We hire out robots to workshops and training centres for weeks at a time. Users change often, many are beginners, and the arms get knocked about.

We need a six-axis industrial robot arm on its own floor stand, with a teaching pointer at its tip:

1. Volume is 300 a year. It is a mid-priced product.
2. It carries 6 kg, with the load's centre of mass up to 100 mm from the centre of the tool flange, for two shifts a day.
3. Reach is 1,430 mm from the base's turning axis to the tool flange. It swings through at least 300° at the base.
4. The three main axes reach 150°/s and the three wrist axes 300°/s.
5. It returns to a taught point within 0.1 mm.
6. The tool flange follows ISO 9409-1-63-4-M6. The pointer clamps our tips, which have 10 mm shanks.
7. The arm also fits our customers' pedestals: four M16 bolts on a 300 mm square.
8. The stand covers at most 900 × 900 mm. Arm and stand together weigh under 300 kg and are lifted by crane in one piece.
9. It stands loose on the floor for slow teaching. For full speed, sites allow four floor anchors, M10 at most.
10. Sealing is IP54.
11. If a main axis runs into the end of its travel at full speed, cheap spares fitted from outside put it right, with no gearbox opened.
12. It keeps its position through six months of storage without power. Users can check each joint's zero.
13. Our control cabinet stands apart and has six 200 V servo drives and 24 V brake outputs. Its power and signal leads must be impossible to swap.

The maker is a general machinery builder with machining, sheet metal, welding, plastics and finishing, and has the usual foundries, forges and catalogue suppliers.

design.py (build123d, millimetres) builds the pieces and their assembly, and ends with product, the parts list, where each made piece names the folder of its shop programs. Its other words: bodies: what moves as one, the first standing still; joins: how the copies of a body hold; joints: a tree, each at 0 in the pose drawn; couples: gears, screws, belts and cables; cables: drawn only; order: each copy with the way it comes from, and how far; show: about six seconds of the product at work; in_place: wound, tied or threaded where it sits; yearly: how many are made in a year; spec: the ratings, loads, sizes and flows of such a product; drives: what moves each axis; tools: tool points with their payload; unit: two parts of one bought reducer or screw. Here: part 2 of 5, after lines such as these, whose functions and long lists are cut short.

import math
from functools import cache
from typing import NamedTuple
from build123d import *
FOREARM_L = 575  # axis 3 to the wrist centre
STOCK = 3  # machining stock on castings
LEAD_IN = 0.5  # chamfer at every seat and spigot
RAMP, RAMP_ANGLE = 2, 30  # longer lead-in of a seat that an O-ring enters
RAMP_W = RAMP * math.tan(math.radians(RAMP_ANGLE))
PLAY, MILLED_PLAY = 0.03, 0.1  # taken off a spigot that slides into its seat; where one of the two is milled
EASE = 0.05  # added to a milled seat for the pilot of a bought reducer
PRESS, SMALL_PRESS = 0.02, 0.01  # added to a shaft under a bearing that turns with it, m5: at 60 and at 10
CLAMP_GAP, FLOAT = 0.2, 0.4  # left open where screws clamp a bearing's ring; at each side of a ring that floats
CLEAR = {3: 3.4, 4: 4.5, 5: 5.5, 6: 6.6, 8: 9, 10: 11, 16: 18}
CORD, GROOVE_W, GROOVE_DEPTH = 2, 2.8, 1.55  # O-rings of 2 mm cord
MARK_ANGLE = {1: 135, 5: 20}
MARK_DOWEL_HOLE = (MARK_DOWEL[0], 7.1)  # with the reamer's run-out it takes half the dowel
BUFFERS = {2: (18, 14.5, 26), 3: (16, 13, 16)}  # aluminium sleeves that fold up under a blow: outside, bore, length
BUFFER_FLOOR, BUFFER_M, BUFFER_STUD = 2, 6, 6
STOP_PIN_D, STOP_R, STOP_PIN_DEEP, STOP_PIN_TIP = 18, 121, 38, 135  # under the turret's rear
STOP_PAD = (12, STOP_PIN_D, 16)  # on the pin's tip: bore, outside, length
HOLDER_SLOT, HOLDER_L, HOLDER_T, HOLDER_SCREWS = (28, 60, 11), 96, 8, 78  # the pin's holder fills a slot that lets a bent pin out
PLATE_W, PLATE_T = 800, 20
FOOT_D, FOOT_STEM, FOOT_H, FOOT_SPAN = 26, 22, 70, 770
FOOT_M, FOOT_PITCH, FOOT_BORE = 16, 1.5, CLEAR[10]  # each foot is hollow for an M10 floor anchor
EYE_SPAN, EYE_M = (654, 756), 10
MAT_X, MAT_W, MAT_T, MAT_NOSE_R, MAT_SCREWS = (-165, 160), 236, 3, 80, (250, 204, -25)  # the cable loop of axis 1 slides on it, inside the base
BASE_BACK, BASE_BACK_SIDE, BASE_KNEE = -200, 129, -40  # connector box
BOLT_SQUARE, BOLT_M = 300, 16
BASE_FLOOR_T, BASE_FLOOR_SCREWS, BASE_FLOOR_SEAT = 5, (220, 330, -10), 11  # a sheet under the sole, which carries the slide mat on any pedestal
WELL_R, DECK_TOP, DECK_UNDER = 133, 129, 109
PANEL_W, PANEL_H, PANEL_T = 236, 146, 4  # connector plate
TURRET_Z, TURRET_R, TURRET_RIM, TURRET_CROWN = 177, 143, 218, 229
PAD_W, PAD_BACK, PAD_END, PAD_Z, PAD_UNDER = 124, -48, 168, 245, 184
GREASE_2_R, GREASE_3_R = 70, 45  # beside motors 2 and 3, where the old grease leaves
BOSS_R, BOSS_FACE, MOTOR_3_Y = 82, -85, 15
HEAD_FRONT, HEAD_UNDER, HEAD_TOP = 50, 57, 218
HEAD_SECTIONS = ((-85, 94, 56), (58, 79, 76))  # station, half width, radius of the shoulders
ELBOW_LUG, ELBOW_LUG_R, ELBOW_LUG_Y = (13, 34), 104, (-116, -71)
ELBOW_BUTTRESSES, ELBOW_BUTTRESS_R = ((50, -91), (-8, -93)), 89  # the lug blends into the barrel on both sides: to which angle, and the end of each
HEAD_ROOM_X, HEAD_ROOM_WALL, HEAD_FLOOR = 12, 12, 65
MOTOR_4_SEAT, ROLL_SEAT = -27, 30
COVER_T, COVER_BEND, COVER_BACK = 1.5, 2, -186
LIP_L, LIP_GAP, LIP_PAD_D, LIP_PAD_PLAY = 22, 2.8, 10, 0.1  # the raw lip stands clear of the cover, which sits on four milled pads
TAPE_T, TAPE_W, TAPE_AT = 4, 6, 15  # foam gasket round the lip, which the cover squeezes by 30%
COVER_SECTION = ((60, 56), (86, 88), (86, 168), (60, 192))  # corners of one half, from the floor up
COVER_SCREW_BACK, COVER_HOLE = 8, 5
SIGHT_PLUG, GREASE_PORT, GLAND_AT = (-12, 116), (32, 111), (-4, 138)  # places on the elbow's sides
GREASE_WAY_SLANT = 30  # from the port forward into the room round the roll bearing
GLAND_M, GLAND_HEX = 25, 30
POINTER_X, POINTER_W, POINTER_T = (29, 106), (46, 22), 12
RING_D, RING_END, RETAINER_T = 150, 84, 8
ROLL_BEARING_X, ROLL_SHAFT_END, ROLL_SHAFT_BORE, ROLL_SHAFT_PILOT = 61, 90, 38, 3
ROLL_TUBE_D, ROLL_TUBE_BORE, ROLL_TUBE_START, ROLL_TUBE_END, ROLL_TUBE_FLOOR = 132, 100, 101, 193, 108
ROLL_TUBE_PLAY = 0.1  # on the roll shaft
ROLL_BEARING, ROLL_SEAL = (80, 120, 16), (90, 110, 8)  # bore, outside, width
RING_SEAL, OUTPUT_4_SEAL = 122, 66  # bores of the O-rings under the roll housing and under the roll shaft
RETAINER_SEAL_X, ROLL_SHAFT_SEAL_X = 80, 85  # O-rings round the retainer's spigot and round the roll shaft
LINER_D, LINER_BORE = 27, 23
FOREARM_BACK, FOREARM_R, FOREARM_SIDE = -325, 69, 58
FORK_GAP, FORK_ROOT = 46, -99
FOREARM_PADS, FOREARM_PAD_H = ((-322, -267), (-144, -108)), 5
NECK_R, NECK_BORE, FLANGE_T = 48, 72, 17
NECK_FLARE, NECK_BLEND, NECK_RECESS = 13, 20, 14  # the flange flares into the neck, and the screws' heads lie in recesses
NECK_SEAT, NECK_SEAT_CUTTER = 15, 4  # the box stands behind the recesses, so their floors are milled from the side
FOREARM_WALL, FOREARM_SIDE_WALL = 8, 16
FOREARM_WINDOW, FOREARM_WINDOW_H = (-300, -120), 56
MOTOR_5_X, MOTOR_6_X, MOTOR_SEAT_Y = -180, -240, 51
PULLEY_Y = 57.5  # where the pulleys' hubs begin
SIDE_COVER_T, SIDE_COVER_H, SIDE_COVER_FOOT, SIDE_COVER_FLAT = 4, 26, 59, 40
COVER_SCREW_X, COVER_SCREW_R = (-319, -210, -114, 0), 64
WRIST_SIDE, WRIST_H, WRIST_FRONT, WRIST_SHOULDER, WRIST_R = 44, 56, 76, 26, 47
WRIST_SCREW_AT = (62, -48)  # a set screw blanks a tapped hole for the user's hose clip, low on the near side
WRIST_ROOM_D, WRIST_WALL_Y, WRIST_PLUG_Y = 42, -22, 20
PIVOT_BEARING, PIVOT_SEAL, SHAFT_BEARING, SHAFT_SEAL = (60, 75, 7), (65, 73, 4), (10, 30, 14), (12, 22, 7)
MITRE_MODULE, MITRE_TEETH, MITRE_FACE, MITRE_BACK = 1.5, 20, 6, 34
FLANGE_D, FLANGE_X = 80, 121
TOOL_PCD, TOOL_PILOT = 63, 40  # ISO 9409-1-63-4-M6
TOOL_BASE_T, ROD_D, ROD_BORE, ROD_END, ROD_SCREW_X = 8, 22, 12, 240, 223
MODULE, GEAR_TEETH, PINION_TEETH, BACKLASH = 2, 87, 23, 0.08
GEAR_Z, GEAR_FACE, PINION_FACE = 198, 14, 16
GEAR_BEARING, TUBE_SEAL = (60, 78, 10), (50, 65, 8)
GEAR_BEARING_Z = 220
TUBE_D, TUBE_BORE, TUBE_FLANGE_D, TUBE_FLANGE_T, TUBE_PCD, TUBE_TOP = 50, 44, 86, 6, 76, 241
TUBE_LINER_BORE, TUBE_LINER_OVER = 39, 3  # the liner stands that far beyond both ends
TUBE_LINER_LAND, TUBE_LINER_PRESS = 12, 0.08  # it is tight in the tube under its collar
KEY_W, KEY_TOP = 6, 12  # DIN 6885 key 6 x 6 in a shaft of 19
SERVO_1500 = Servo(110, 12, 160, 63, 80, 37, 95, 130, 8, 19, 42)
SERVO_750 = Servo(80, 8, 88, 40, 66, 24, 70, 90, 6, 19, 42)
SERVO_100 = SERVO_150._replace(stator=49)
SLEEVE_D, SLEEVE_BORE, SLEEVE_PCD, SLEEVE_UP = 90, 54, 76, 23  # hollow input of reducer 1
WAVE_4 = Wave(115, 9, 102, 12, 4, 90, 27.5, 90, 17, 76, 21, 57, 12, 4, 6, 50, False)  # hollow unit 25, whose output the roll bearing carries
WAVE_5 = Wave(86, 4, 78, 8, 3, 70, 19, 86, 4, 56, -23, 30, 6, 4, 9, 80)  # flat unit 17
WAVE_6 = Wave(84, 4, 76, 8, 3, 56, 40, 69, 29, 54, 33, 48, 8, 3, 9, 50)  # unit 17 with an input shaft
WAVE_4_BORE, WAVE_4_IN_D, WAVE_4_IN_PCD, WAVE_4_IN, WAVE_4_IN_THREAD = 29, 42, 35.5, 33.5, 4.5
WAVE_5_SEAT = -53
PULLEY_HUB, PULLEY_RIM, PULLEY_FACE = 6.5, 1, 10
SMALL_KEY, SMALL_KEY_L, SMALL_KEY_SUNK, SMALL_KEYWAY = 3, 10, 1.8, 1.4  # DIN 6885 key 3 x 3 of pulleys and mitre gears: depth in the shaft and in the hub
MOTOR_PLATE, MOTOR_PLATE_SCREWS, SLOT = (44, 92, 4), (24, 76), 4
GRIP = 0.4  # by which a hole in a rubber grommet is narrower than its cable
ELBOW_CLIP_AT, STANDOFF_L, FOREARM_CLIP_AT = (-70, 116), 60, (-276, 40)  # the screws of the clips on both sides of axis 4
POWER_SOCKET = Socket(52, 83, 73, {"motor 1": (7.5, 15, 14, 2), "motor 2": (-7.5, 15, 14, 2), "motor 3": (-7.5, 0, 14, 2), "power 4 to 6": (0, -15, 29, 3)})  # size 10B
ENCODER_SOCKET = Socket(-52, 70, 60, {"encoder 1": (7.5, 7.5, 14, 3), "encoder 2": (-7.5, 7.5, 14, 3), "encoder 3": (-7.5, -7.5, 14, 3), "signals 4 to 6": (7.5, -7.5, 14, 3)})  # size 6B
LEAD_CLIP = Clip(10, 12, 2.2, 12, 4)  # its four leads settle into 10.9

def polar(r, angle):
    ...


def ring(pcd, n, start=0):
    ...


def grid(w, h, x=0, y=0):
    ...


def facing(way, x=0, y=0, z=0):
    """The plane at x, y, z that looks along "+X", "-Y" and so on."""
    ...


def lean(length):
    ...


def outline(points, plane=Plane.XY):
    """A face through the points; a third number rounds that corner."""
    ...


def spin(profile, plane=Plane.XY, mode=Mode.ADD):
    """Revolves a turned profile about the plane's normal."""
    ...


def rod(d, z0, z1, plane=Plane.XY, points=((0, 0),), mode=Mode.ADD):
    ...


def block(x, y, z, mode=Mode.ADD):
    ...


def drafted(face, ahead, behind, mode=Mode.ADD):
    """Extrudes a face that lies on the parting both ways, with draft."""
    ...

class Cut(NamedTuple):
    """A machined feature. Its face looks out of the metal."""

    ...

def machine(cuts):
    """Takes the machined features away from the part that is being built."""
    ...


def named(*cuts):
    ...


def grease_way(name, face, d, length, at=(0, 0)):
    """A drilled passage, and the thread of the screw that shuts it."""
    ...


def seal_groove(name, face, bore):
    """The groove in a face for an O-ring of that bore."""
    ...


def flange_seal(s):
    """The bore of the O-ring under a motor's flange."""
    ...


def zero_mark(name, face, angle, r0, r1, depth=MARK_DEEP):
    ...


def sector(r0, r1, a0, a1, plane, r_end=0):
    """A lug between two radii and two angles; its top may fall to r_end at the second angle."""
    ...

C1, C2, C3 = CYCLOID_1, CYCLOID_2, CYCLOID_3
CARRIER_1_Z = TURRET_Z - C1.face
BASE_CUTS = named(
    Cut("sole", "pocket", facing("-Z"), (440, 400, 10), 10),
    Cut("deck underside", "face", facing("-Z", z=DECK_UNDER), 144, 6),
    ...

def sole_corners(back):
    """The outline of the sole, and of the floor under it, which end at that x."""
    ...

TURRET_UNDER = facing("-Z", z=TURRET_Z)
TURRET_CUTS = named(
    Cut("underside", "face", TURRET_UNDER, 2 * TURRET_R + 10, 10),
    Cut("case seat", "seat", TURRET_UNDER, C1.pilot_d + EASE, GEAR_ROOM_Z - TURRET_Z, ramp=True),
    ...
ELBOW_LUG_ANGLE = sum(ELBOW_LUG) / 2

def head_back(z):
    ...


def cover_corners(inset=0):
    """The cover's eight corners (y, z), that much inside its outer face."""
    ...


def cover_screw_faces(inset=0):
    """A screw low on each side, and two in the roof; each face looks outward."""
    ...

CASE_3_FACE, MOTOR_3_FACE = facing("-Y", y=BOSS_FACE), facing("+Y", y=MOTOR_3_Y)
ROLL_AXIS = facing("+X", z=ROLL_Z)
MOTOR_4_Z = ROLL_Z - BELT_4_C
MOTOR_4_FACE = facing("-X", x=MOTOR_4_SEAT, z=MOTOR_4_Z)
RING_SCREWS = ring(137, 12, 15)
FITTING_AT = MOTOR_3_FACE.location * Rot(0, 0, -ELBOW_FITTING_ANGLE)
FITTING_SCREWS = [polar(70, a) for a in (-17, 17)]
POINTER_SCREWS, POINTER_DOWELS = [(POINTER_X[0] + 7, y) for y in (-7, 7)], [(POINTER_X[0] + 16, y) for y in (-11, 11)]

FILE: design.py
GREASE_PORT_FACE = facing("-Y", GREASE_PORT[0], -79, GREASE_PORT[1])
GREASE_WAY = Plane(GREASE_PORT_FACE.offset(-11).origin, z_dir=(*polar(1, 90 - GREASE_WAY_SLANT), 0))  # from the port's floor
BLOCK_SCREWS = [(z - MOTOR_4_Z, 58) for z in (96, 116)]
ELBOW_CUTS = named(
    Cut("case 3 face", "face", CASE_3_FACE, C3.flange_d + 6, 36),
    Cut("case 3 seat", "seat", CASE_3_FACE, C3.pilot_d + EASE, C3.pilot + 2, ramp=True),
    zero_mark("mark 3", facing("-Y", y=ELBOW_LUG_Y[0]), ELBOW_LUG_ANGLE, BOSS_R, ELBOW_LUG_R + 2),
    Cut("case 3 screws", "tap", CASE_3_FACE, C3.case_m, 15, ring(C3.case_pcd, C3.case_n, 180 / C3.case_n)),
    Cut("sight plug seat", "face", facing("-Y", SIGHT_PLUG[0], -83, SIGHT_PLUG[1]), 26, 8),
    Cut("sight plug", "tap through", facing("-Y", SIGHT_PLUG[0], -83, SIGHT_PLUG[1]), 20, 11, pitch=1.5),
    Cut("grease port seat", "face", GREASE_PORT_FACE, 8, 5),
    Cut("grease port", "tap", GREASE_PORT_FACE, 4, 10),
    Cut("grease port way", "drill", GREASE_WAY.offset(24), 3.3, 24),
    Cut("motor 3 face", "face", MOTOR_3_FACE, 112, 6),
    Cut("fitting face", "pocket", Plane(FITTING_AT), (56, 76, 11), 6, [(70, 0)]),
    Cut("motor 3 seat", "seat", MOTOR_3_FACE, SERVO_750.pilot, 6),
    seal_groove("motor 3 groove", MOTOR_3_FACE, flange_seal(SERVO_750)),
    Cut("motor 3 screws", "tap", MOTOR_3_FACE, SERVO_750.screw, 14, ring(SERVO_750.pcd, 4, 45)),
    *grease_way("grease outlet", MOTOR_3_FACE, 6, 34, (GREASE_3_R, 0)),
    Cut("fitting screws", "tap", Plane(FITTING_AT), 6, 14, FITTING_SCREWS),
    Cut("gland seat", "face", facing("+Y", GLAND_AT[0], 82, GLAND_AT[1]), GLAND_HEX + 6, 8),
    Cut("gland", "tap through", facing("+Y", GLAND_AT[0], 82, GLAND_AT[1]), GLAND_M, 10, pitch=1.5),
    Cut("ring face", "face", ROLL_AXIS.offset(HEAD_FRONT), RING_D + 2, 8),
    Cut("ring seat", "seat", ROLL_AXIS.offset(HEAD_FRONT), WAVE_4.flange_d + 1, HEAD_FRONT - ROLL_SEAT),
    seal_groove("ring groove", ROLL_AXIS.offset(HEAD_FRONT), RING_SEAL),
    Cut("reducer 4 seat", "seat", ROLL_AXIS.offset(ROLL_SEAT), WAVE_4.back_d, WAVE_4.back + 2, ramp=True),
    Cut("reducer 4 screws", "tap", ROLL_AXIS.offset(ROLL_SEAT), WAVE_4.m, 13, ring(WAVE_4.pcd, WAVE_4.n)),
    Cut("ring screws", "tap", ROLL_AXIS.offset(HEAD_FRONT), 5, 15, RING_SCREWS),
    Cut("motor 4 seat", "pocket", MOTOR_4_FACE, (50, 100, 5.5), 4, [(1.8, 0)]),
    Cut("block seat", "pocket", MOTOR_4_FACE, (40, 28, 5.5), 4, [(108 - MOTOR_4_Z, 58.5)]),
    Cut("motor 4 screws", "tap", MOTOR_4_FACE, 4, 10, grid(*MOTOR_PLATE_SCREWS)),
    Cut("block screws", "tap", MOTOR_4_FACE, 4, 10, BLOCK_SCREWS),
    Cut("pointer seat", "pocket", facing("+Z", z=HEAD_TOP - 2), (40, 80, 5.5), 6, [(POINTER_X[0] + 14, 0)]),
    Cut("pointer screws", "tap", facing("+Z", z=HEAD_TOP - 2), 4, 10, POINTER_SCREWS),
    Cut("pointer dowels", "ream blind", facing("+Z", z=HEAD_TOP - 2), *MARK_DOWEL_HOLE, POINTER_DOWELS),
    *[cut for k, face in enumerate(cover_screw_faces(COVER_T + LIP_PAD_PLAY), 1) for cut in (
        Cut(f"cover pad {k}", "face", face, LIP_PAD_D + 3, STOCK), Cut(f"cover screw {k}", "tap through", face, 4, HEAD_ROOM_WALL))],
)


def behind_head(gap):
    """The side view of all that lies more than gap behind the head's back face."""
    return outline([(head_back(0) - gap, 0), (head_back(250) - gap, 250), (-260, 250), (-260, 0)], Plane.XZ)


@cache
def elbow_skin():
    with BuildPart() as elbow:
        sections = []
        for x, w, r in HEAD_SECTIONS:
            half = [(w - 2, HEAD_UNDER + lean(w), 8), (w, HEAD_TOP - lean(w), r)]
            sections.append(outline([(0, HEAD_UNDER), *half, (0, HEAD_TOP), *[(-y, z, r) for y, z, r in half[::-1]]], Plane.YZ.offset(x)))
        loft(sections, ruled=True)
        front = HEAD_FRONT + STOCK + 1
        drafted(outline([(head_back(30), 30), (front, 30), (front, 240), (head_back(240), 240)], Plane.XZ), 100, 100, Mode.INTERSECT)
        spin([(0, -MOTOR_3_Y - 2), (2 * BOSS_R + 1, -MOTOR_3_Y - 2, 2), (2 * BOSS_R + 2, 0), (2 * BOSS_R - 2, STOCK - BOSS_FACE), (0, STOCK - BOSS_FACE)], Plane.XZ)
    return elbow.part


@cache
def elbow_lug():
    with BuildPart() as lug:
        (a0, a1), root = ELBOW_LUG, Plane.XZ.offset(-ELBOW_LUG_Y[1])
        drafted(sector(BOSS_R - 8, ELBOW_LUG_R, a0, a1, root), ELBOW_LUG_Y[1] - ELBOW_LUG_Y[0], 0)
        for toe, end in ELBOW_BUTTRESSES:
            drafted(sector(BOSS_R - 10, ELBOW_LUG_R - 1.5, a1 - 2 if toe > a1 else a0 + 2, toe, root, ELBOW_BUTTRESS_R), ELBOW_LUG_Y[1] - end, 0)
    return lug.part


def lip_section(grow=0):
    return outline([(*p, COVER_BEND + grow) for p in cover_corners(COVER_T + LIP_GAP - grow)], Plane.YZ.offset(-90))


@cache
def elbow_lip():
    with BuildPart() as lip:  # the cover slides over it
        extrude(lip_section(), 100)
        extrude(behind_head(LIP_L), 100, both=True, mode=Mode.SUBTRACT)
        extrude(behind_head(-4), 100, both=True, mode=Mode.INTERSECT)
        for face in cover_screw_faces(COVER_T):
            rod(LIP_PAD_D, -LIP_GAP - 2, 1.5, face)
    return lip.part


@cache
def elbow_room():
    with BuildPart() as room:
        corners = [(y, HEAD_FLOOR if z < COVER_SECTION[1][1] - 8 else z, 6) for y, z in cover_corners(HEAD_ROOM_WALL)]
        extrude(outline(corners, Plane.YZ.offset(-90)), 90 + HEAD_ROOM_X)
        for y, top in (((-48, -30), 108), ((30, 80), 108), ((50, 80), 124)):  # ribs for the motor plate and the plug bracket
            block((MOTOR_4_SEAT - 2, HEAD_ROOM_X), y, (HEAD_UNDER, top), Mode.SUBTRACT)
        rod(WAVE_4.back_d - 2 * STOCK, 0, HEAD_FRONT + 8, ROLL_AXIS)
        wide, floor, narrow = C3.pilot_d - 2 * STOCK, STOCK - C3.pilot - 2, SERVO_750.pilot - 2 * STOCK
        far = BOSS_FACE - MOTOR_3_Y
        spin([(0, 6), (wide, 6), (wide - 2, floor, 3), (96, floor), (96, far + 24, 10), (narrow, far + 24), (narrow, far - 6), (0, far - 6)], CASE_3_FACE)
    return room.part


def make_elbow_housing():
    with BuildPart() as elbow:
        add(elbow_skin())
        add(elbow_lug())
        add(elbow_lip())
        add(elbow_room(), mode=Mode.SUBTRACT)
        machine(ELBOW_CUTS)
    return elbow.part


def make_cover_gasket():
    with BuildPart() as tape:
        extrude(lip_section(TAPE_T), 100)
        extrude(lip_section(), 100, mode=Mode.SUBTRACT)
        extrude(behind_head(TAPE_AT + TAPE_W), 100, both=True, mode=Mode.SUBTRACT)
        extrude(behind_head(TAPE_AT), 100, both=True, mode=Mode.INTERSECT)
    return tape.part


def make_cover_hood():
    with BuildPart() as hood:
        start = Plane.YZ.offset(COVER_BACK + COVER_T)
        extrude(outline([(*p, COVER_BEND + COVER_T) for p in cover_corners()], start), -COVER_BACK)
        extrude(outline([(*p, COVER_BEND) for p in cover_corners(COVER_T)], start), -COVER_BACK, mode=Mode.SUBTRACT)
        extrude(behind_head(0.5), 100, both=True, mode=Mode.INTERSECT)
        extrude(hood_mouth(start), -COVER_BACK, mode=Mode.SUBTRACT)
        for face in cover_screw_faces():
            rod(COVER_HOLE, -2 * COVER_T, 1, face, mode=Mode.SUBTRACT)
    return hood.part


def hood_edge():
    """Where the hood ends, low on its lower bevel: the outer and the inner corner of that edge."""
    low, high = (Vector(*p) for p in COVER_SECTION[:2])
    along = (high - low).normalized()
    outer = low + along * 2 * COVER_T
    return outer, outer + Vector(-along.Y, along.X) * COVER_T


def hood_mouth(plane):
    outer, inner = hood_edge()
    half = [tuple(outer + (outer - inner) * 4)[:2], tuple(inner + (inner - outer) * 4)[:2]]
    return outline([(half[0][0], 40), *half, *[(-y, z) for y, z in half[::-1]], (-half[0][0], 40)], plane)


COVER_FLOOR_W = 2 * COVER_SECTION[0][0] + 3
COVER_FLOOR_END = head_back(COVER_SECTION[0][1]) - 2


def cover_back_corners():
    """The back plate's outline above its bend."""
    (y0, z0), (y1, z1) = COVER_SECTION[:2]
    low = z0 + COVER_BEND + COVER_T
    half = [(COVER_FLOOR_W / 2, low), (COVER_FLOOR_W / 2, low + 1), (y0 + (y1 - y0) * (low + 1 - z0) / (z1 - z0), low + 1), *COVER_SECTION[1:]]
    return half + [(-y, z) for y, z in half[::-1]]


def make_cover_back():
    z, bend = COVER_SECTION[0][1], COVER_BEND + COVER_T
    with BuildPart() as back:
        side = [(COVER_BACK, z + bend + 0.5), (COVER_BACK, z, bend), (COVER_FLOOR_END, z), (COVER_FLOOR_END, z + COVER_T), (COVER_BACK + COVER_T, z + COVER_T, COVER_BEND), (COVER_BACK + COVER_T, z + bend + 0.5)]
        extrude(outline(side, Plane.XZ), COVER_FLOOR_W / 2, both=True)
        extrude(outline(cover_back_corners(), Plane.YZ.offset(COVER_BACK)), COVER_T)
    return back.part


# ================================================================ forearm, from the wrist centre
NECK_X = ROLL_TUBE_END - FOREARM_L
NECK_FACE = facing("-X", x=NECK_X)
NECK_PCD, NECK_DOWEL_ANGLE = 116, 15
NECK_SCREWS = ring(NECK_PCD, 12)
NECK_SEAT_FACES = [Plane(Vector(NECK_X + NECK_SEAT + NECK_SEAT_CUTTER / 2, y, z), x_dir=(1, 0, 0), z_dir=(0, y, z)) for y, z in ring(ROLL_TUBE_D + 1, len(NECK_SCREWS))]
NECK_SEAT_DEEP = (ROLL_TUBE_D - NECK_PCD + NECK_RECESS) / 2 + 1
NEAR_SIDE, FAR_SIDE = facing("-Y", y=-FOREARM_SIDE), facing("+Y", y=FOREARM_SIDE)
MOTOR_5_FACE, MOTOR_6_FACE = facing("-Y", MOTOR_5_X, -MOTOR_SEAT_Y), facing("+Y", MOTOR_6_X, MOTOR_SEAT_Y)
WAVE_5_FACE = facing("-Y", y=WAVE_5_SEAT)
BOX_SCREWS = [(x, side * COVER_SCREW_R) for x in COVER_SCREW_X[:-1] for side in (-1, 1)]
LEG_SCREWS = [polar(COVER_SCREW_R, a) for a in (-90, 0, 90)]
PIVOT_RING_D, PIVOT_RING_T, PIVOT_SCREWS = 98, 3, ring(88, 4, 45)
LEG_T, PIVOT_SEAT = FOREARM_SIDE - FORK_GAP, PIVOT_BEARING[2] + 2 * FLOAT
FOREARM_CUTS = named(
    *[cut for side, face, motor in (("near", NEAR_SIDE, MOTOR_5_FACE), ("far", FAR_SIDE, MOTOR_6_FACE)) for cut in (
        Cut(f"{side} side", "pocket", face, (FOREARM_R - FOREARM_BACK + 14, 180, 10), 6, [((FOREARM_R + FOREARM_BACK) / 2 + 4, 0)]),
        Cut(f"{side} motor seat", "pocket", motor, (MOTOR_PLATE[0] + 2 * SLOT + 4, MOTOR_PLATE[1] + 6, 5.5), FOREARM_SIDE - MOTOR_SEAT_Y),
        Cut(f"{side} motor screws", "tap through", motor, 4, FOREARM_SIDE_WALL - FOREARM_SIDE + MOTOR_SEAT_Y, grid(*MOTOR_PLATE_SCREWS)),
        Cut(f"{side} box screws", "tap", face, 4, 10, BOX_SCREWS),
        Cut(f"{side} leg screws", "tap through", face, 4, LEG_T, LEG_SCREWS))],
    Cut("reducer 5 recess", "bore", NEAR_SIDE, WAVE_5.flange_d + 1, FOREARM_SIDE + WAVE_5_SEAT),
    Cut("reducer 5 seat", "seat", WAVE_5_FACE, WAVE_5.back_d, -WAVE_5_SEAT - FORK_GAP),
    Cut("reducer 5 screws", "tap through", WAVE_5_FACE, WAVE_5.m, -WAVE_5_SEAT - FORK_GAP, ring(WAVE_5.pcd, WAVE_5.n, 22.5)),
    Cut("pivot seat", "seat", FAR_SIDE, PIVOT_BEARING[1], PIVOT_SEAT),
    Cut("pivot seal seat", "seat", FAR_SIDE.offset(-PIVOT_SEAT), PIVOT_SEAL[1], LEG_T - PIVOT_SEAT),
    zero_mark("mark 5", FAR_SIDE, MARK_ANGLE[5], FOREARM_R - 1, FOREARM_R + 4, LEG_T),
    Cut("pivot screws", "tap through", FAR_SIDE, 4, LEG_T, PIVOT_SCREWS),
    Cut("clip screw", "tap through", FAR_SIDE, LEAD_CLIP.screw, FOREARM_SIDE_WALL, [(FOREARM_CLIP_AT[0], -FOREARM_CLIP_AT[1])]),
    Cut("way to the clip screw", "drill", NEAR_SIDE, 9, FOREARM_SIDE_WALL, [FOREARM_CLIP_AT]),
    Cut("neck screws", "drill", NECK_FACE, CLEAR[6], NECK_SEAT, NECK_SCREWS),
    *[Cut(f"neck seat {k}", "slot", face, NECK_SEAT_CUTTER, NECK_SEAT_DEEP, grid(0, NECK_RECESS - 1)[1:3]) for k, face in enumerate(NECK_SEAT_FACES, 1)],
    Cut("neck dowel", "ream blind", NECK_FACE, *MARK_DOWEL_HOLE, [polar(NECK_PCD / 2, -NECK_DOWEL_ANGLE)]),
)
NECK_SPIGOT = 4


@cache
def forearm_skin():
    wide = FOREARM_SIDE + STOCK
    with BuildPart() as forearm:
        with BuildSketch(Plane.XZ):
            with BuildLine():
                Polyline((0, FOREARM_R), (FOREARM_BACK - 2, FOREARM_R), (FOREARM_BACK - 2, -FOREARM_R), (0, -FOREARM_R))
                ThreePointArc((0, -FOREARM_R), (FOREARM_R, 0), (0, FOREARM_R))
            make_face()
        extrude(amount=wide + 1, both=True)
        for x0, x1 in FOREARM_PADS:
            top = FOREARM_R + FOREARM_PAD_H
            extrude(outline([(x0 - 1, FOREARM_R), (x1 + 1, FOREARM_R), (x1, top, 2), (x0, top, 2)], Plane.XZ), wide + 1, both=True)
        drafted(outline(grid(100 - FOREARM_BACK + 1, 2 * wide + 1, (100 + FOREARM_BACK - 1) / 2)), 80, 80, Mode.INTERSECT)
        legs = FORK_GAP + lean(80)
        for side in (1, -1):  # the gap widens from the parting
            loft([outline([(FORK_ROOT - off, -w, 5), (90, -w), (90, w), (FORK_ROOT - off, w, 5)], Plane.XY.offset(z)) for z, w, off in ((0, FORK_GAP, 0), (side * 80, legs, lean(80)))], ruled=True, mode=Mode.SUBTRACT)
        start, rim, end = NECK_X - NECK_SPIGOT - STOCK, NECK_X + FLANGE_T, FOREARM_BACK + 2
        neck = [(start - 2, 0), (start - 2, ROLL_TUBE_D / 2), (rim - 2, ROLL_TUBE_D / 2, 3), (rim + NECK_FLARE, NECK_R, NECK_BLEND), (end - 4, NECK_R, 8), (end - 3, FOREARM_SIDE - 1), (end + 2, FOREARM_SIDE - 1), (end + 2, 0)]
        revolve(outline(neck), Axis.X)
        rod(NECK_RECESS, -FLANGE_T - NECK_FLARE, -FLANGE_T, NECK_FACE, NECK_SCREWS, Mode.SUBTRACT)
        drafted(outline(grid(600, 200, start + 298.5)), 80, 80, Mode.INTERSECT)
    return forearm.part


@cache
def forearm_room():
    x0, x1, inside = FOREARM_BACK + FOREARM_WALL + 4, FORK_ROOT - FOREARM_WALL - 3, FOREARM_SIDE - FOREARM_SIDE_WALL
    with BuildPart() as room:
        block((x0, x1), (-inside, inside), (FOREARM_WALL - FOREARM_R, FOREARM_R - FOREARM_WALL))
        fillet(room.edges(), 8)
        window = grid(FOREARM_WINDOW[1] - FOREARM_WINDOW[0], FOREARM_WINDOW_H, sum(FOREARM_WINDOW) / 2)
        extrude(outline([(*p, 8) for p in window], Plane.XZ), FOREARM_SIDE + 8, both=True)
        rod(NECK_BORE, NECK_X - x0 - 10, 14, NECK_FACE)
    return room.part


def make_forearm():
    with BuildPart() as forearm:
        add(forearm_skin())
        add(forearm_room(), mode=Mode.SUBTRACT)
        spigot = ROLL_TUBE_BORE - MILLED_PLAY
        spin([(0, NECK_SPIGOT), (spigot, NECK_SPIGOT, LEAD_IN), (spigot, 0), (150, 0), (150, 12), (0, 12)], NECK_FACE, Mode.SUBTRACT)
        machine(FOREARM_CUTS)
    return forearm.part


def cover_outline(r, back, z):
    with BuildSketch(Plane.XY.offset(z)) as sketch:
        with BuildLine():
            Polyline((0, r), (back, r), (back, -r), (0, -r))
            ThreePointArc((0, -r), (r, 0), (0, r))
        make_face()
        fillet(sketch.vertices().group_by(Axis.X)[0], 4)
    return sketch.sketch


SIDE_COVER_CUTS = named(
    Cut("joint face", "pocket", facing("-Z"), (FOREARM_R - FOREARM_BACK + 20, 160, 10), 4, [((FOREARM_R + FOREARM_BACK) / 2, 0)]),
    Cut("screws", "drill", facing("-Z"), CLEAR[4], SIDE_COVER_T, BOX_SCREWS + LEG_SCREWS),
)


@cache
def side_cover_skin():
    with BuildPart() as cover:
        loft([cover_outline(SIDE_COVER_FOOT, FOREARM_BACK + 1, SIDE_COVER_T), cover_outline(SIDE_COVER_FLAT, FOREARM_BACK + 4, SIDE_COVER_H)], ruled=True)
        fillet(cover.edges().group_by(Axis.Z)[-1], 3)
        loft([cover_outline(FOREARM_R, FOREARM_BACK, -2), cover_outline(FOREARM_R - 0.3, FOREARM_BACK + 0.3, SIDE_COVER_T)], ruled=True)
    return cover.part


@cache
def side_cover_room():
    foot, flat, back = SIDE_COVER_FOOT - 6, SIDE_COVER_FLAT - 2.5, FOREARM_BACK + 6
    with BuildPart() as room:
        loft([cover_outline(foot + 1, back - 0.5, -3), cover_outline(foot - 1, back, SIDE_COVER_T), cover_outline(flat, back + 2.5, SIDE_COVER_H - 4.6)], ruled=True)
    return room.part


def make_side_cover():
    with BuildPart() as cover:
        add(side_cover_skin())
        add(side_cover_room(), mode=Mode.SUBTRACT)
        machine(SIDE_COVER_CUTS)
    return cover.part


# ================================================================ wrist, from its centre
WRIST_NEAR, WRIST_FAR = facing("-Y", y=-WRIST_SIDE), facing("+Y", y=WRIST_SIDE)
WRIST_NOSE = facing("+X", x=WRIST_FRONT)
OUTPUT_5_Y = WAVE_5_SEAT - WAVE_5.out
CARRIER_SCREWS = ring(50, 6, 30)
WRIST_PLUG = facing("+Z", y=WRIST_PLUG_Y, z=WRIST_R - 5)
WRIST_CUTS = named(
    Cut("near side", "pocket", WRIST_NEAR, (150, 136, 10), 5, [(15, 0)]),
    Cut("reducer 5 room", "bore", WRIST_NEAR, WAVE_5.back_d + 4, WRIST_SIDE + OUTPUT_5_Y - 3),
    Cut("output 5 seat", "seat", facing("-Y", y=OUTPUT_5_Y - 3), WAVE_5.out_d, 3),
    Cut("output 5 screws", "drill", facing("-Y", y=OUTPUT_5_Y), CLEAR[WAVE_5.out_m], WRIST_WALL_Y - OUTPUT_5_Y, ring(WAVE_5.out_pcd, WAVE_5.out_n)),
    Cut("clip screw", "tap", WRIST_NEAR, 4, 8, [WRIST_SCREW_AT]),
    Cut("far side", "pocket", WRIST_FAR, (150, 136, 10), 5, [(15, 0)]),
    Cut("carrier seat", "seat", WRIST_FAR, WRIST_ROOM_D, WRIST_SIDE - WRIST_WALL_Y, ramp=True),
    zero_mark("mark 5", WRIST_FAR, MARK_ANGLE[5], FOREARM_R - 1, FOREARM_R + 7),
    Cut("carrier screws", "tap", WRIST_FAR, 3, 11, CARRIER_SCREWS),
    Cut("nose", "pocket", WRIST_NOSE, (136, 112, 10), 5),
    Cut("reducer 6 seat", "seat", WRIST_NOSE, WAVE_6.back_d, WAVE_6.back + 1, ramp=True),
    zero_mark("mark 6", WRIST_NOSE, 180, WAVE_6.flange_d / 2 + 4, WRIST_H + 2),
    Cut("gear way", "bore", WRIST_NOSE.offset(-WAVE_6.back - 1), 38, WRIST_FRONT - WAVE_6.back - 1),
    Cut("reducer 6 screws", "tap", WRIST_NOSE, WAVE_6.m, 9, ring(WAVE_6.pcd, WAVE_6.n, 22.5)),
    Cut("plug seat", "face", WRIST_PLUG, 16, 12),
    Cut("plug", "tap through", WRIST_PLUG, 10, WRIST_R - 5 - 19, pitch=1),
)


@cache
def wrist_skin():
    nose = WRIST_FRONT + STOCK
    with BuildSketch(Plane.XZ) as side:
        with BuildLine():
            back = CenterArc((0, 0), WRIST_R + 0.5, 108, 144)
            Polyline(back @ 1, (WRIST_SHOULDER, -WRIST_H - 0.5), (nose, -WRIST_H - 0.5), (nose, WRIST_H + 0.5), (WRIST_SHOULDER, WRIST_H + 0.5), back @ 0)
        make_face()
        fillet(side.vertices().group_by(Axis.X)[-2], 20)
    with BuildPart() as wrist:
        drafted(side.sketch.face(), WRIST_SIDE + 2, WRIST_SIDE + 2)
    return wrist.part


@cache
def wrist_room():
    with BuildPart() as room:
        rod(WRIST_ROOM_D - 2 * STOCK, WRIST_WALL_Y - WRIST_SIDE + STOCK, 4, WRIST_FAR)
        spin([(0, -WRIST_FRONT), (32, -WRIST_FRONT), (32, STOCK - WAVE_6.back), (WAVE_6.back_d - 2 * STOCK, STOCK - WAVE_6.back, 3), (WAVE_6.back_d - 2 * STOCK, 5), (0, 5)], WRIST_NOSE)
    return room.part


def make_wrist_body():
    with BuildPart() as wrist:
        add(wrist_skin())
        add(wrist_room(), mode=Mode.SUBTRACT)
        machine(WRIST_CUTS)
    return wrist.part


# ================================================================ turned pieces: profiles of (diameter, z, chamfer) and their holes
def lathed(profile, cuts={}):
    with BuildPart() as piece:
        spin(profile)
        machine(cuts)
    return piece.part


def ring_groove(d, z, play=PLAY):
    """The corners of an O-ring's groove round a spigot, going up."""
    low, high = z - GROOVE_W / 2, z + GROOVE_W / 2
    return [(d - play, low), (d - 2 * GROOVE_DEPTH, low), (d - 2 * GROOVE_DEPTH, high), (d - play, high)]


FOOT_RELIEF, FOOT_TOP = FOOT_M - 2.3, PLATE_T - 0.5  # DIN 76
FOOT = [(FOOT_BORE, -FOOT_H), (FOOT_D, -FOOT_H, 2), (FOOT_D, 22 - FOOT_H), (FOOT_STEM, 30 - FOOT_H), (FOOT_STEM, 0, 0.5), (FOOT_RELIEF, 0), (FOOT_RELIEF, 3), (FOOT_M, 3), (FOOT_M, FOOT_TOP, 1.2), (FOOT_BORE, FOOT_TOP)]

def make_foot():
    return lathed(FOOT)


STOP_PIN_END, STOP_PAD_END = TURRET_Z + STOP_PIN_DEEP, STOP_PIN_TIP + STOP_PAD[2]
STOP_PIN = [(0, STOP_PIN_TIP), (STOP_PAD[0] + GRIP, STOP_PIN_TIP, 1), (STOP_PAD[0] + GRIP, STOP_PAD_END), (STOP_PIN_D - PLAY, STOP_PAD_END, 0.5), (STOP_PIN_D - PLAY, STOP_PIN_END, 1), (0, STOP_PIN_END)]
STOP_PIN_CUTS = named(Cut("screw", "tap", facing("+Z", z=STOP_PIN_END), 6, 12))


def make_stop_pin():
    return lathed(STOP_PIN, STOP_PIN_CUTS)


HOLDER_TOP = TURRET_RIM + HOLDER_T
HOLDER_BODY = (HOLDER_SLOT[0] - MILLED_PLAY, HOLDER_SLOT[1] - MILLED_PLAY, HOLDER_SLOT[2])
HOLDER_FLANGE = (HOLDER_BODY[0], HOLDER_L, HOLDER_SLOT[2])
HOLDER_CUTS = named(
    Cut("pin seat", "seat", TURRET_UNDER, STOP_PIN_D, STOP_PIN_DEEP),
    Cut("pin screw", "drill", facing("+Z", z=HOLDER_TOP), CLEAR[6], HOLDER_TOP - STOP_PIN_END),
    Cut("screws", "drill", facing("+Z", z=HOLDER_TOP), CLEAR[6], HOLDER_T, TURRET_CUTS["holder screws"].points),
)


def make_stop_holder():
    with BuildPart() as holder:
        extrude(outline(rounded(*HOLDER_BODY), Plane.XY.offset(TURRET_Z)), TURRET_RIM - TURRET_Z)
        chamfer(holder.edges().group_by(Axis.Z)[0], LEAD_IN)
        extrude(outline(rounded(*HOLDER_FLANGE), Plane.XY.offset(TURRET_RIM)), HOLDER_T)
        machine(HOLDER_CUTS)
    return holder.part


BUFFER_RELIEF, BUFFER_RELIEF_W = BUFFER_M - 1.6, 1.6  # DIN 76


def buffer_profile(d, bore, length):
    stud = [(0, -BUFFER_STUD), (BUFFER_M, -BUFFER_STUD, 0.7), (BUFFER_M, -BUFFER_RELIEF_W), (BUFFER_RELIEF, -BUFFER_RELIEF_W), (BUFFER_RELIEF, 0)]
    return stud + [(d, 0, 0.4), (d, length, 0.8), (bore, length), (bore, BUFFER_FLOOR), (0, BUFFER_FLOOR)]  # the chamfer at the mouth starts the first fold


def make_stop_buffer():
    return lathed(buffer_profile(*BUFFERS[2]))


def make_elbow_buffer():
    return lathed(buffer_profile(*BUFFERS[3]))


TUBE_FOOT = DECK_UNDER - TUBE_FLANGE_T
TUBE = [(TUBE_BORE, TUBE_FOOT, 1.5), (TUBE_FLANGE_D, TUBE_FOOT, 0.5), (TUBE_FLANGE_D, DECK_UNDER, 0.5), (TUBE_D - PLAY, DECK_UNDER), (TUBE_D - PLAY, TUBE_TOP, 1), (TUBE_BORE, TUBE_TOP, 1)]
TUBE_GROOVE_Z = (DECK_UNDER + CARRIER_1_Z) / 2
TUBE_CUTS = named(Cut("screws", "drill", facing("-Z", z=TUBE_FOOT), CLEAR[5], TUBE_FLANGE_T, BASE_CUTS["tube screws"].points))


def make_cable_tube():
    return lathed(TUBE[:4] + ring_groove(TUBE_D, TUBE_GROOVE_Z) + TUBE[4:], TUBE_CUTS)


TUBE_LINER_Z = (TUBE_FOOT - TUBE_LINER_OVER, TUBE_TOP + TUBE_LINER_OVER)
TUBE_LINER = [(TUBE_LINER_BORE, TUBE_LINER_Z[0], 1.2), (TUBE_BORE - 0.3, TUBE_LINER_Z[0], 0.5), (TUBE_BORE - 0.3, TUBE_TOP - TUBE_LINER_LAND - 1), (TUBE_BORE + TUBE_LINER_PRESS, TUBE_TOP - TUBE_LINER_LAND),
              (TUBE_BORE + TUBE_LINER_PRESS, TUBE_TOP), (TUBE_D, TUBE_TOP, 0.4), (TUBE_D, TUBE_LINER_Z[1]), (TUBE_LINER_BORE, TUBE_LINER_Z[1], 1.2)]


def make_tube_liner():
    return lathed(TUBE_LINER)


def spur(teeth, z):
    """The face of an involute gear, 20 degrees, with a tooth on +X."""
    pitch = MODULE * teeth / 2
    base, root, tip, blend_r = pitch * math.cos(math.radians(20)), pitch - 1.25 * MODULE, pitch + MODULE, 0.38 * MODULE
    involute = lambda r: math.tan(a := math.acos(min(base / r, 1))) - a
    half = lambda r: math.degrees((math.pi * MODULE / 2 - BACKLASH) / (2 * pitch) + involute(pitch) - involute(r))
    low = root + blend_r * (1.4 if base > root else 0.8)
    radii, foot, edges = [low + (tip - low) * k / 4 for k in range(5)], half(low) + math.degrees(blend_r / root), []
    for k in range(teeth):
        at = lambda r, a: Vector(*polar(r, 360 * k / teeth + a), z)
        edges += [Edge.make_tangent_arc(at(root, -foot), at(1, 90 - foot) - at(0, 0), at(low, -half(low))), Edge.make_spline([at(r, -half(r)) for r in radii]),
                  Edge.make_three_point_arc(at(tip, -half(tip)), at(tip, 0), at(tip, half(tip))), Edge.make_spline([at(r, half(r)) for r in radii[::-1]]),
                  Edge.make_tangent_arc(at(root, foot), at(1, foot - 90) - at(0, 0), at(low, half(low))),
                  Edge.make_three_point_arc(at(root, foot), at(root, 180 / teeth), at(root, 360 / teeth - foot))]
    return Face(Wire(edges))


GEAR_TOP, SLEEVE_TOP, GEAR_SEAT = GEAR_Z + GEAR_FACE, TURRET_Z + SLEEVE_UP, GEAR_BEARING[0] + PRESS
GEAR_HUB = [(67, GEAR_TOP), (65, GEAR_TOP + 1), (65, GEAR_BEARING_Z), (GEAR_SEAT, GEAR_BEARING_Z), (GEAR_SEAT, GEAR_BEARING_Z + GEAR_BEARING[2], LEAD_IN), (SLEEVE_BORE, GEAR_BEARING_Z + GEAR_BEARING[2], LEAD_IN),
            (SLEEVE_BORE, SLEEVE_TOP), (SLEEVE_D, SLEEVE_TOP), (SLEEVE_D, GEAR_Z, LEAD_IN)]
GEAR_CUTS = named(Cut("screws", "drill", facing("+Z", z=GEAR_TOP), CLEAR[5], GEAR_TOP - SLEEVE_TOP, ring(SLEEVE_PCD, 6)))


def make_centre_gear():
    with BuildPart() as gear:
        extrude(spur(GEAR_TEETH, GEAR_Z), GEAR_FACE, dir=(0, 0, 1))
        rod(SLEEVE_D + 10, GEAR_Z, GEAR_TOP, mode=Mode.SUBTRACT)
        spin([(SLEEVE_D + 20, GEAR_Z), (SLEEVE_D + 20, GEAR_TOP), *GEAR_HUB])
        machine(GEAR_CUTS)
    return gear.part


SHOULDER = 5  # of a large motor's shaft, from its flange
PINION_Z, PINION_END, PINION_HUB_D = GEAR_Z - 1, PAD_Z - SHOULDER, 34
PINION_HUB = [(PINION_HUB_D + 2, PINION_Z + PINION_FACE), (PINION_HUB_D, PINION_Z + PINION_FACE + 1), (PINION_HUB_D, PINION_END, LEAD_IN), (SERVO_1500.shaft, PINION_END, LEAD_IN), (SERVO_1500.shaft, PINION_Z, LEAD_IN)]
KEYWAY_TOP = KEY_TOP + 0.3


def make_pinion():
    with BuildPart() as pinion:
        extrude(spur(PINION_TEETH, PINION_Z), PINION_FACE, dir=(0, 0, 1))
        rod(PINION_HUB_D - 4, PINION_Z, PINION_END, mode=Mode.SUBTRACT)
        spin([(PINION_HUB_D + 2, PINION_Z), *PINION_HUB])
        block((0, KEYWAY_TOP), (-KEY_W / 2, KEY_W / 2), (PINION_Z, PINION_END), Mode.SUBTRACT)
    return pinion.part


ROLL_BEARING_END, RING_BORE, RING_FACE = ROLL_BEARING_X + ROLL_BEARING[2], 104, RING_END - CLAMP_GAP
RING = [(RING_BORE, HEAD_FRONT - 4, 0.5), (WAVE_4.flange_d + 1 - MILLED_PLAY, HEAD_FRONT - 4, LEAD_IN), (WAVE_4.flange_d + 1 - MILLED_PLAY, HEAD_FRONT), (RING_D, HEAD_FRONT, 0.5), (RING_D, RING_FACE, 0.5),
        (ROLL_BEARING[1] + 2 * RAMP_W, RING_FACE), (ROLL_BEARING[1], RING_FACE - RAMP), (ROLL_BEARING[1], ROLL_BEARING_X), (RING_BORE, ROLL_BEARING_X)]
RING_CUTS = named(Cut("screws", "drill", facing("+Z", z=RING_FACE), CLEAR[5], RING_FACE - HEAD_FRONT, RING_SCREWS))


def make_roll_housing():
    return lathed(RING, RING_CUTS)


RETAINER_FACE = RING_END + RETAINER_T
RETAINER = [(RING_BORE, ROLL_BEARING_END), (ROLL_BEARING[1] - PLAY, ROLL_BEARING_END, LEAD_IN), (ROLL_BEARING[1] - PLAY, RING_END), (RING_D, RING_END, 0.5), (RING_D, RETAINER_FACE, 1), (126, RETAINER_FACE),
            (126, RETAINER_FACE + ROLL_SEAL[2], 0.5), (ROLL_SEAL[1], RETAINER_FACE + ROLL_SEAL[2], LEAD_IN), (ROLL_SEAL[1], RETAINER_FACE), (RING_BORE, RETAINER_FACE)]
RETAINER_CUTS = named(
    Cut("head room", "sink", facing("+Z", z=RETAINER_FACE), 9, 5, RING_SCREWS),
    Cut("screws", "drill", facing("+Z", z=RETAINER_FACE - 5), CLEAR[5], RETAINER_T - 5, RING_SCREWS),
    *grease_way("grease outlet", facing("-Y", y=-RING_D / 2, z=RING_END + RETAINER_T / 2), 4, (RING_D - RING_BORE) / 2 + 1),  # between bearing and lip seal
)


def make_roll_retainer():
    return lathed(RETAINER[:2] + ring_groove(ROLL_BEARING[1], RETAINER_SEAL_X) + RETAINER[2:], RETAINER_CUTS)


OUTPUT_4_X, LINER_COLLAR = ROLL_SEAT + WAVE_4.out, (42, 3)
ROLL_SHAFT_START = OUTPUT_4_X - ROLL_SHAFT_PILOT
ROLL_SHAFT = [(ROLL_SHAFT_BORE, OUTPUT_4_X, 0.5), (WAVE_4.out_d, OUTPUT_4_X), (WAVE_4.out_d, ROLL_SHAFT_START, LEAD_IN), (88, ROLL_SHAFT_START, 0.5), (88, ROLL_BEARING_X),
              (ROLL_BEARING[0], ROLL_BEARING_X), (ROLL_BEARING[0], ROLL_SHAFT_END, LEAD_IN),
              (LINER_COLLAR[0], ROLL_SHAFT_END, LEAD_IN), (LINER_COLLAR[0], ROLL_SHAFT_END - LINER_COLLAR[1]), (ROLL_SHAFT_BORE, ROLL_SHAFT_END - LINER_COLLAR[1])]
ROLL_TUBE_SCREWS = ring(68, 12, 15)
ROLL_SHAFT_CUTS = named(
    Cut("head room", "sink", facing("+Z", z=ROLL_SHAFT_END), 8, ROLL_SHAFT_END - OUTPUT_4_X - 7, ring(WAVE_4.out_pcd, WAVE_4.out_n)),
    Cut("screws", "drill", facing("+Z", z=OUTPUT_4_X + 7), CLEAR[WAVE_4.out_m], 7, ring(WAVE_4.out_pcd, WAVE_4.out_n)),
    Cut("tube screws", "tap", facing("+Z", z=ROLL_SHAFT_END), 5, 14, ROLL_TUBE_SCREWS),
    seal_groove("groove", facing("-Z", z=OUTPUT_4_X), OUTPUT_4_SEAL),
)


def make_roll_shaft():
    return lathed(ROLL_SHAFT[:6] + ring_groove(ROLL_BEARING[0], ROLL_SHAFT_SEAL_X, 0) + ROLL_SHAFT[6:], ROLL_SHAFT_CUTS)


ROLL_TUBE_RECESS, ROLL_TUBE_SEAT = ROLL_SHAFT_END + CLAMP_GAP, ROLL_BEARING[0] + ROLL_TUBE_PLAY
ROLL_TUBE = [(30, ROLL_TUBE_RECESS, 0.5), (ROLL_TUBE_SEAT, ROLL_TUBE_RECESS), (ROLL_TUBE_SEAT, ROLL_BEARING_END + RAMP), (ROLL_TUBE_SEAT + 2 * RAMP_W, ROLL_BEARING_END),
             (ROLL_SEAL[0], ROLL_BEARING_END, 1), (ROLL_SEAL[0], ROLL_TUBE_START), (ROLL_TUBE_D, ROLL_TUBE_START, 1), (ROLL_TUBE_D, ROLL_TUBE_END - 7, 0.5), (ROLL_TUBE_D - 3, ROLL_TUBE_END - 7), (ROLL_TUBE_D - 3, ROLL_TUBE_END, 0.5),
             (ROLL_TUBE_BORE, ROLL_TUBE_END, LEAD_IN), (ROLL_TUBE_BORE, ROLL_TUBE_FLOOR), (30, ROLL_TUBE_FLOOR, 2)]
ROLL_TUBE_CUTS = named(
    Cut("shaft screws", "drill", facing("-Z", z=ROLL_TUBE_RECESS), CLEAR[5], ROLL_TUBE_FLOOR - ROLL_TUBE_RECESS, ROLL_TUBE_SCREWS),
    Cut("neck screws", "tap", facing("+Z", z=ROLL_TUBE_END), 6, 12, NECK_SCREWS),
    Cut("neck dowel", "ream blind", facing("+Z", z=ROLL_TUBE_END), *MARK_DOWEL_HOLE, [polar(NECK_PCD / 2, NECK_DOWEL_ANGLE)]),
    zero_mark("mark 4", facing("-Z", z=ROLL_TUBE_START), 0, ROLL_TUBE_D / 2 - 1, ROLL_TUBE_D / 2 + 4, 8),
)


def make_roll_tube():
    return lathed(ROLL_TUBE, ROLL_TUBE_CUTS)


LINER_START = ROLL_SEAT - WAVE_4_IN - 20
LINER = [(LINER_BORE, LINER_START, 0.8), (LINER_D, LINER_START, 0.4), (LINER_D, ROLL_SHAFT_END - LINER_COLLAR[1]), (LINER_COLLAR[0] - 0.1, ROLL_SHAFT_END - LINER_COLLAR[1], 0.4),
         (LINER_COLLAR[0] - 0.1, ROLL_SHAFT_END), (LINER_BORE, ROLL_SHAFT_END, 1.5)]


def make_cable_liner():
    return lathed(LINER)


CARRIER_START, CIRCLIP = MITRE_BACK - 3, (31.4, 1.3)  # groove to DIN 472
SHAFT_BEARING_END, SHAFT_SEAL_Y, PIVOT_Y = MITRE_BACK + SHAFT_BEARING[2], FOREARM_SIDE - 1 - SHAFT_SEAL[2], FOREARM_SIDE - FLOAT - PIVOT_BEARING[2]
CARRIER = [(SHAFT_BEARING[1], CARRIER_START, LEAD_IN), (WRIST_ROOM_D - PLAY, CARRIER_START, LEAD_IN), (WRIST_ROOM_D - PLAY, WRIST_SIDE), (PIVOT_SEAL[0], WRIST_SIDE, 0.5), (PIVOT_SEAL[0], PIVOT_Y, LEAD_IN),
           (PIVOT_BEARING[0] + PRESS, PIVOT_Y), (PIVOT_BEARING[0] + PRESS, FOREARM_SIDE - 1, LEAD_IN), (SHAFT_SEAL[1], FOREARM_SIDE - 1, LEAD_IN), (SHAFT_SEAL[1], SHAFT_SEAL_Y), (19, SHAFT_SEAL_Y), (19, SHAFT_BEARING_END + 0.5),
           (25, SHAFT_BEARING_END + 0.5), (25, SHAFT_BEARING_END), (SHAFT_BEARING[1], SHAFT_BEARING_END)]
CARRIER_GROOVE = [(SHAFT_BEARING[1], MITRE_BACK), (CIRCLIP[0], MITRE_BACK), (CIRCLIP[0], MITRE_BACK - CIRCLIP[1]), (SHAFT_BEARING[1], MITRE_BACK - CIRCLIP[1])]
CARRIER_SEAL_Y = WRIST_SIDE - 5
CARRIER_CUTS = named(
    Cut("head room", "sink", facing("+Z", z=FOREARM_SIDE - 1), 6, 3, CARRIER_SCREWS),
    Cut("screws", "drill", facing("+Z", z=FOREARM_SIDE - 4), CLEAR[3], FOREARM_SIDE - 4 - WRIST_SIDE, CARRIER_SCREWS),
)


def make_bearing_carrier():
    return lathed(CARRIER[:2] + ring_groove(WRIST_ROOM_D, CARRIER_SEAL_Y) + CARRIER[2:] + CARRIER_GROOVE, CARRIER_CUTS)


PULLEY_L, PULLEY_HUB_D = PULLEY_HUB + 2 * PULLEY_RIM + PULLEY_FACE, 20
SHAFT_START, SHAFT_END, MITRE_SEAT, SHAFT_SEAT = 12, PULLEY_Y + PULLEY_L, SHAFT_BEARING[0] - 0.02, SHAFT_BEARING[0] + SMALL_PRESS
CROSS_SHAFT = [(0, SHAFT_START), (MITRE_SEAT, SHAFT_START, LEAD_IN), (MITRE_SEAT, MITRE_BACK), (SHAFT_SEAT, MITRE_BACK), (SHAFT_SEAT, SHAFT_BEARING_END),
               (SHAFT_SEAL[0], SHAFT_BEARING_END), (SHAFT_SEAL[0], PULLEY_Y, LEAD_IN), (SERVO_100.shaft - 0.02, PULLEY_Y), (SERVO_100.shaft - 0.02, SHAFT_END, LEAD_IN), (0, SHAFT_END)]


def key_seat(name, d, z):
    """The keyway in a small shaft, on its -X side: its face is the shaft's crown."""
    reach = (SMALL_KEY_L - SMALL_KEY) / 2
    return Cut(name, "slot", facing("-X", x=-d / 2, z=z), SMALL_KEY, SMALL_KEY_SUNK, [(-reach, 0), (reach, 0)])


CROSS_SHAFT_CUTS = named(key_seat("gear keyway", SHAFT_BEARING[0], (SHAFT_START + MITRE_BACK) / 2), key_seat("pulley keyway", SERVO_100.shaft, PULLEY_Y + PULLEY_L / 2))


def make_cross_shaft():
    return lathed(CROSS_SHAFT, CROSS_SHAFT_CUTS)


OUTPUT_6_X, TOOL_SCREWS, DOWEL_AT = WRIST_FRONT + WAVE_6.out, ring(TOOL_PCD, 4, 45), [(TOOL_PCD / 2, 0)]
FLANGE = [(20, OUTPUT_6_X), (WAVE_6.out_d + PLAY, OUTPUT_6_X), (WAVE_6.out_d + PLAY, OUTPUT_6_X - 2, LEAD_IN), (FLANGE_D, OUTPUT_6_X - 2, 1), (FLANGE_D, FLANGE_X, 0.5),
          (TOOL_PILOT, FLANGE_X, LEAD_IN), (TOOL_PILOT, FLANGE_X - 6), (20, FLANGE_X - 6)]
FLANGE_CUTS = named(
    Cut("head room", "sink", facing("+Z", z=FLANGE_X), 6, 6, ring(WAVE_6.out_pcd, WAVE_6.out_n, 22.5)),
    Cut("screws", "drill", facing("+Z", z=FLANGE_X - 6), CLEAR[WAVE_6.out_m], FLANGE_X - 6 - OUTPUT_6_X, ring(WAVE_6.out_pcd, WAVE_6.out_n, 22.5)),
    Cut("tool screws", "tap through", facing("+Z", z=FLANGE_X), 6, FLANGE_X - OUTPUT_6_X + 2, TOOL_SCREWS),
    Cut("dowel", "ream", facing("+Z", z=FLANGE_X), 6, FLANGE_X - OUTPUT_6_X + 2, DOWEL_AT),
    zero_mark("mark 6", facing("+Z", z=FLANGE_X), 180, FLANGE_D / 2, FLANGE_D / 2 + 4, FLANGE_X - OUTPUT_6_X + 2),
)


def make_output_flange():
    return lathed(FLANGE, FLANGE_CUTS)


TOOL_FACE = FLANGE_X + TOOL_BASE_T
TOOL_BASE = [(ROD_BORE, FLANGE_X - 4), (TOOL_PILOT - PLAY, FLANGE_X - 4, LEAD_IN), (TOOL_PILOT - PLAY, FLANGE_X), (FLANGE_D, FLANGE_X, 0.5), (FLANGE_D, TOOL_FACE, 1),
             (ROD_D + 0.1, TOOL_FACE, LEAD_IN), (ROD_D + 0.1, FLANGE_X), (ROD_BORE, FLANGE_X)]
TOOL_BASE_CUTS = named(
    Cut("screws", "drill", facing("+Z", z=TOOL_FACE), CLEAR[6], TOOL_BASE_T, TOOL_SCREWS),
    Cut("dowel", "drill", facing("+Z", z=TOOL_FACE), 6.1, TOOL_BASE_T, DOWEL_AT),
)


def make_tool_base():
    return lathed(TOOL_BASE, TOOL_BASE_CUTS)


ROD = [(ROD_BORE, FLANGE_X), (ROD_D, FLANGE_X, LEAD_IN), (ROD_D, ROD_END, 1), (ROD_BORE, ROD_END, 0.5)]
ROD_CUTS = named(Cut("clamp screw", "tap through", facing("+X", x=ROD_D / 2, z=ROD_SCREW_X), 5, (ROD_D - ROD_BORE) / 2 + 1))


def make_tool_rod():
    return lathed(ROD, ROD_CUTS)


# ================================================================ plates and brackets
def rounded(w, h, r, x=0, y=0):
    return [(*p, r) for p in grid(w, h, x, y)]


def plate(corners, t, cuts={}, windows=()):
    with BuildPart() as piece:
        extrude(outline(corners), t)
        for window in windows:
            extrude(outline(window), t, mode=Mode.SUBTRACT)
        machine(cuts)
    return piece.part


PLATE_TOP = facing("+Z", z=PLATE_T)
PLATE_CUTS = named(
    Cut("base bolts", "tap through", PLATE_TOP, BOLT_M, PLATE_T, grid(BOLT_SQUARE, BOLT_SQUARE)),
    Cut("feet", "tap through", PLATE_TOP, FOOT_M, PLATE_T, grid(FOOT_SPAN, FOOT_SPAN), FOOT_PITCH),
    Cut("eyes", "tap through", PLATE_TOP, EYE_M, PLATE_T, grid(*EYE_SPAN)),
)


def make_floor_plate():
    return plate(rounded(PLATE_W, PLATE_W, 4), PLATE_T, PLATE_CUTS)


BASE_FLOOR_TOP = facing("+Z", z=BASE_FLOOR_T)
BASE_FLOOR_CUTS = named(
    Cut("bolt holes", "cut", BASE_FLOOR_TOP, CLEAR[BOLT_M], BASE_FLOOR_T, grid(BOLT_SQUARE, BOLT_SQUARE)),
    Cut("screws", "tap through", BASE_FLOOR_TOP, 5, BASE_FLOOR_T, grid(*BASE_FLOOR_SCREWS)),
    Cut("mat screws", "tap through", BASE_FLOOR_TOP, 4, BASE_FLOOR_T, grid(*MAT_SCREWS)),
)


def make_base_floor():
    return plate(sole_corners(BASE_BACK), BASE_FLOOR_T, BASE_FLOOR_CUTS)


def make_slide_mat():
    corners = [(MAT_X[k], side * MAT_W / 2, (10, MAT_NOSE_R)[k]) for k, side in ((0, -1), (1, -1), (1, 1), (0, 1))]
    return plate(corners, MAT_T, named(Cut("screws", "cut", facing("+Z", z=MAT_T), 5, MAT_T, grid(*MAT_SCREWS))))


PANEL_OUT, SOCKETS = facing("+Z", z=PANEL_T), (POWER_SOCKET, ENCODER_SOCKET)
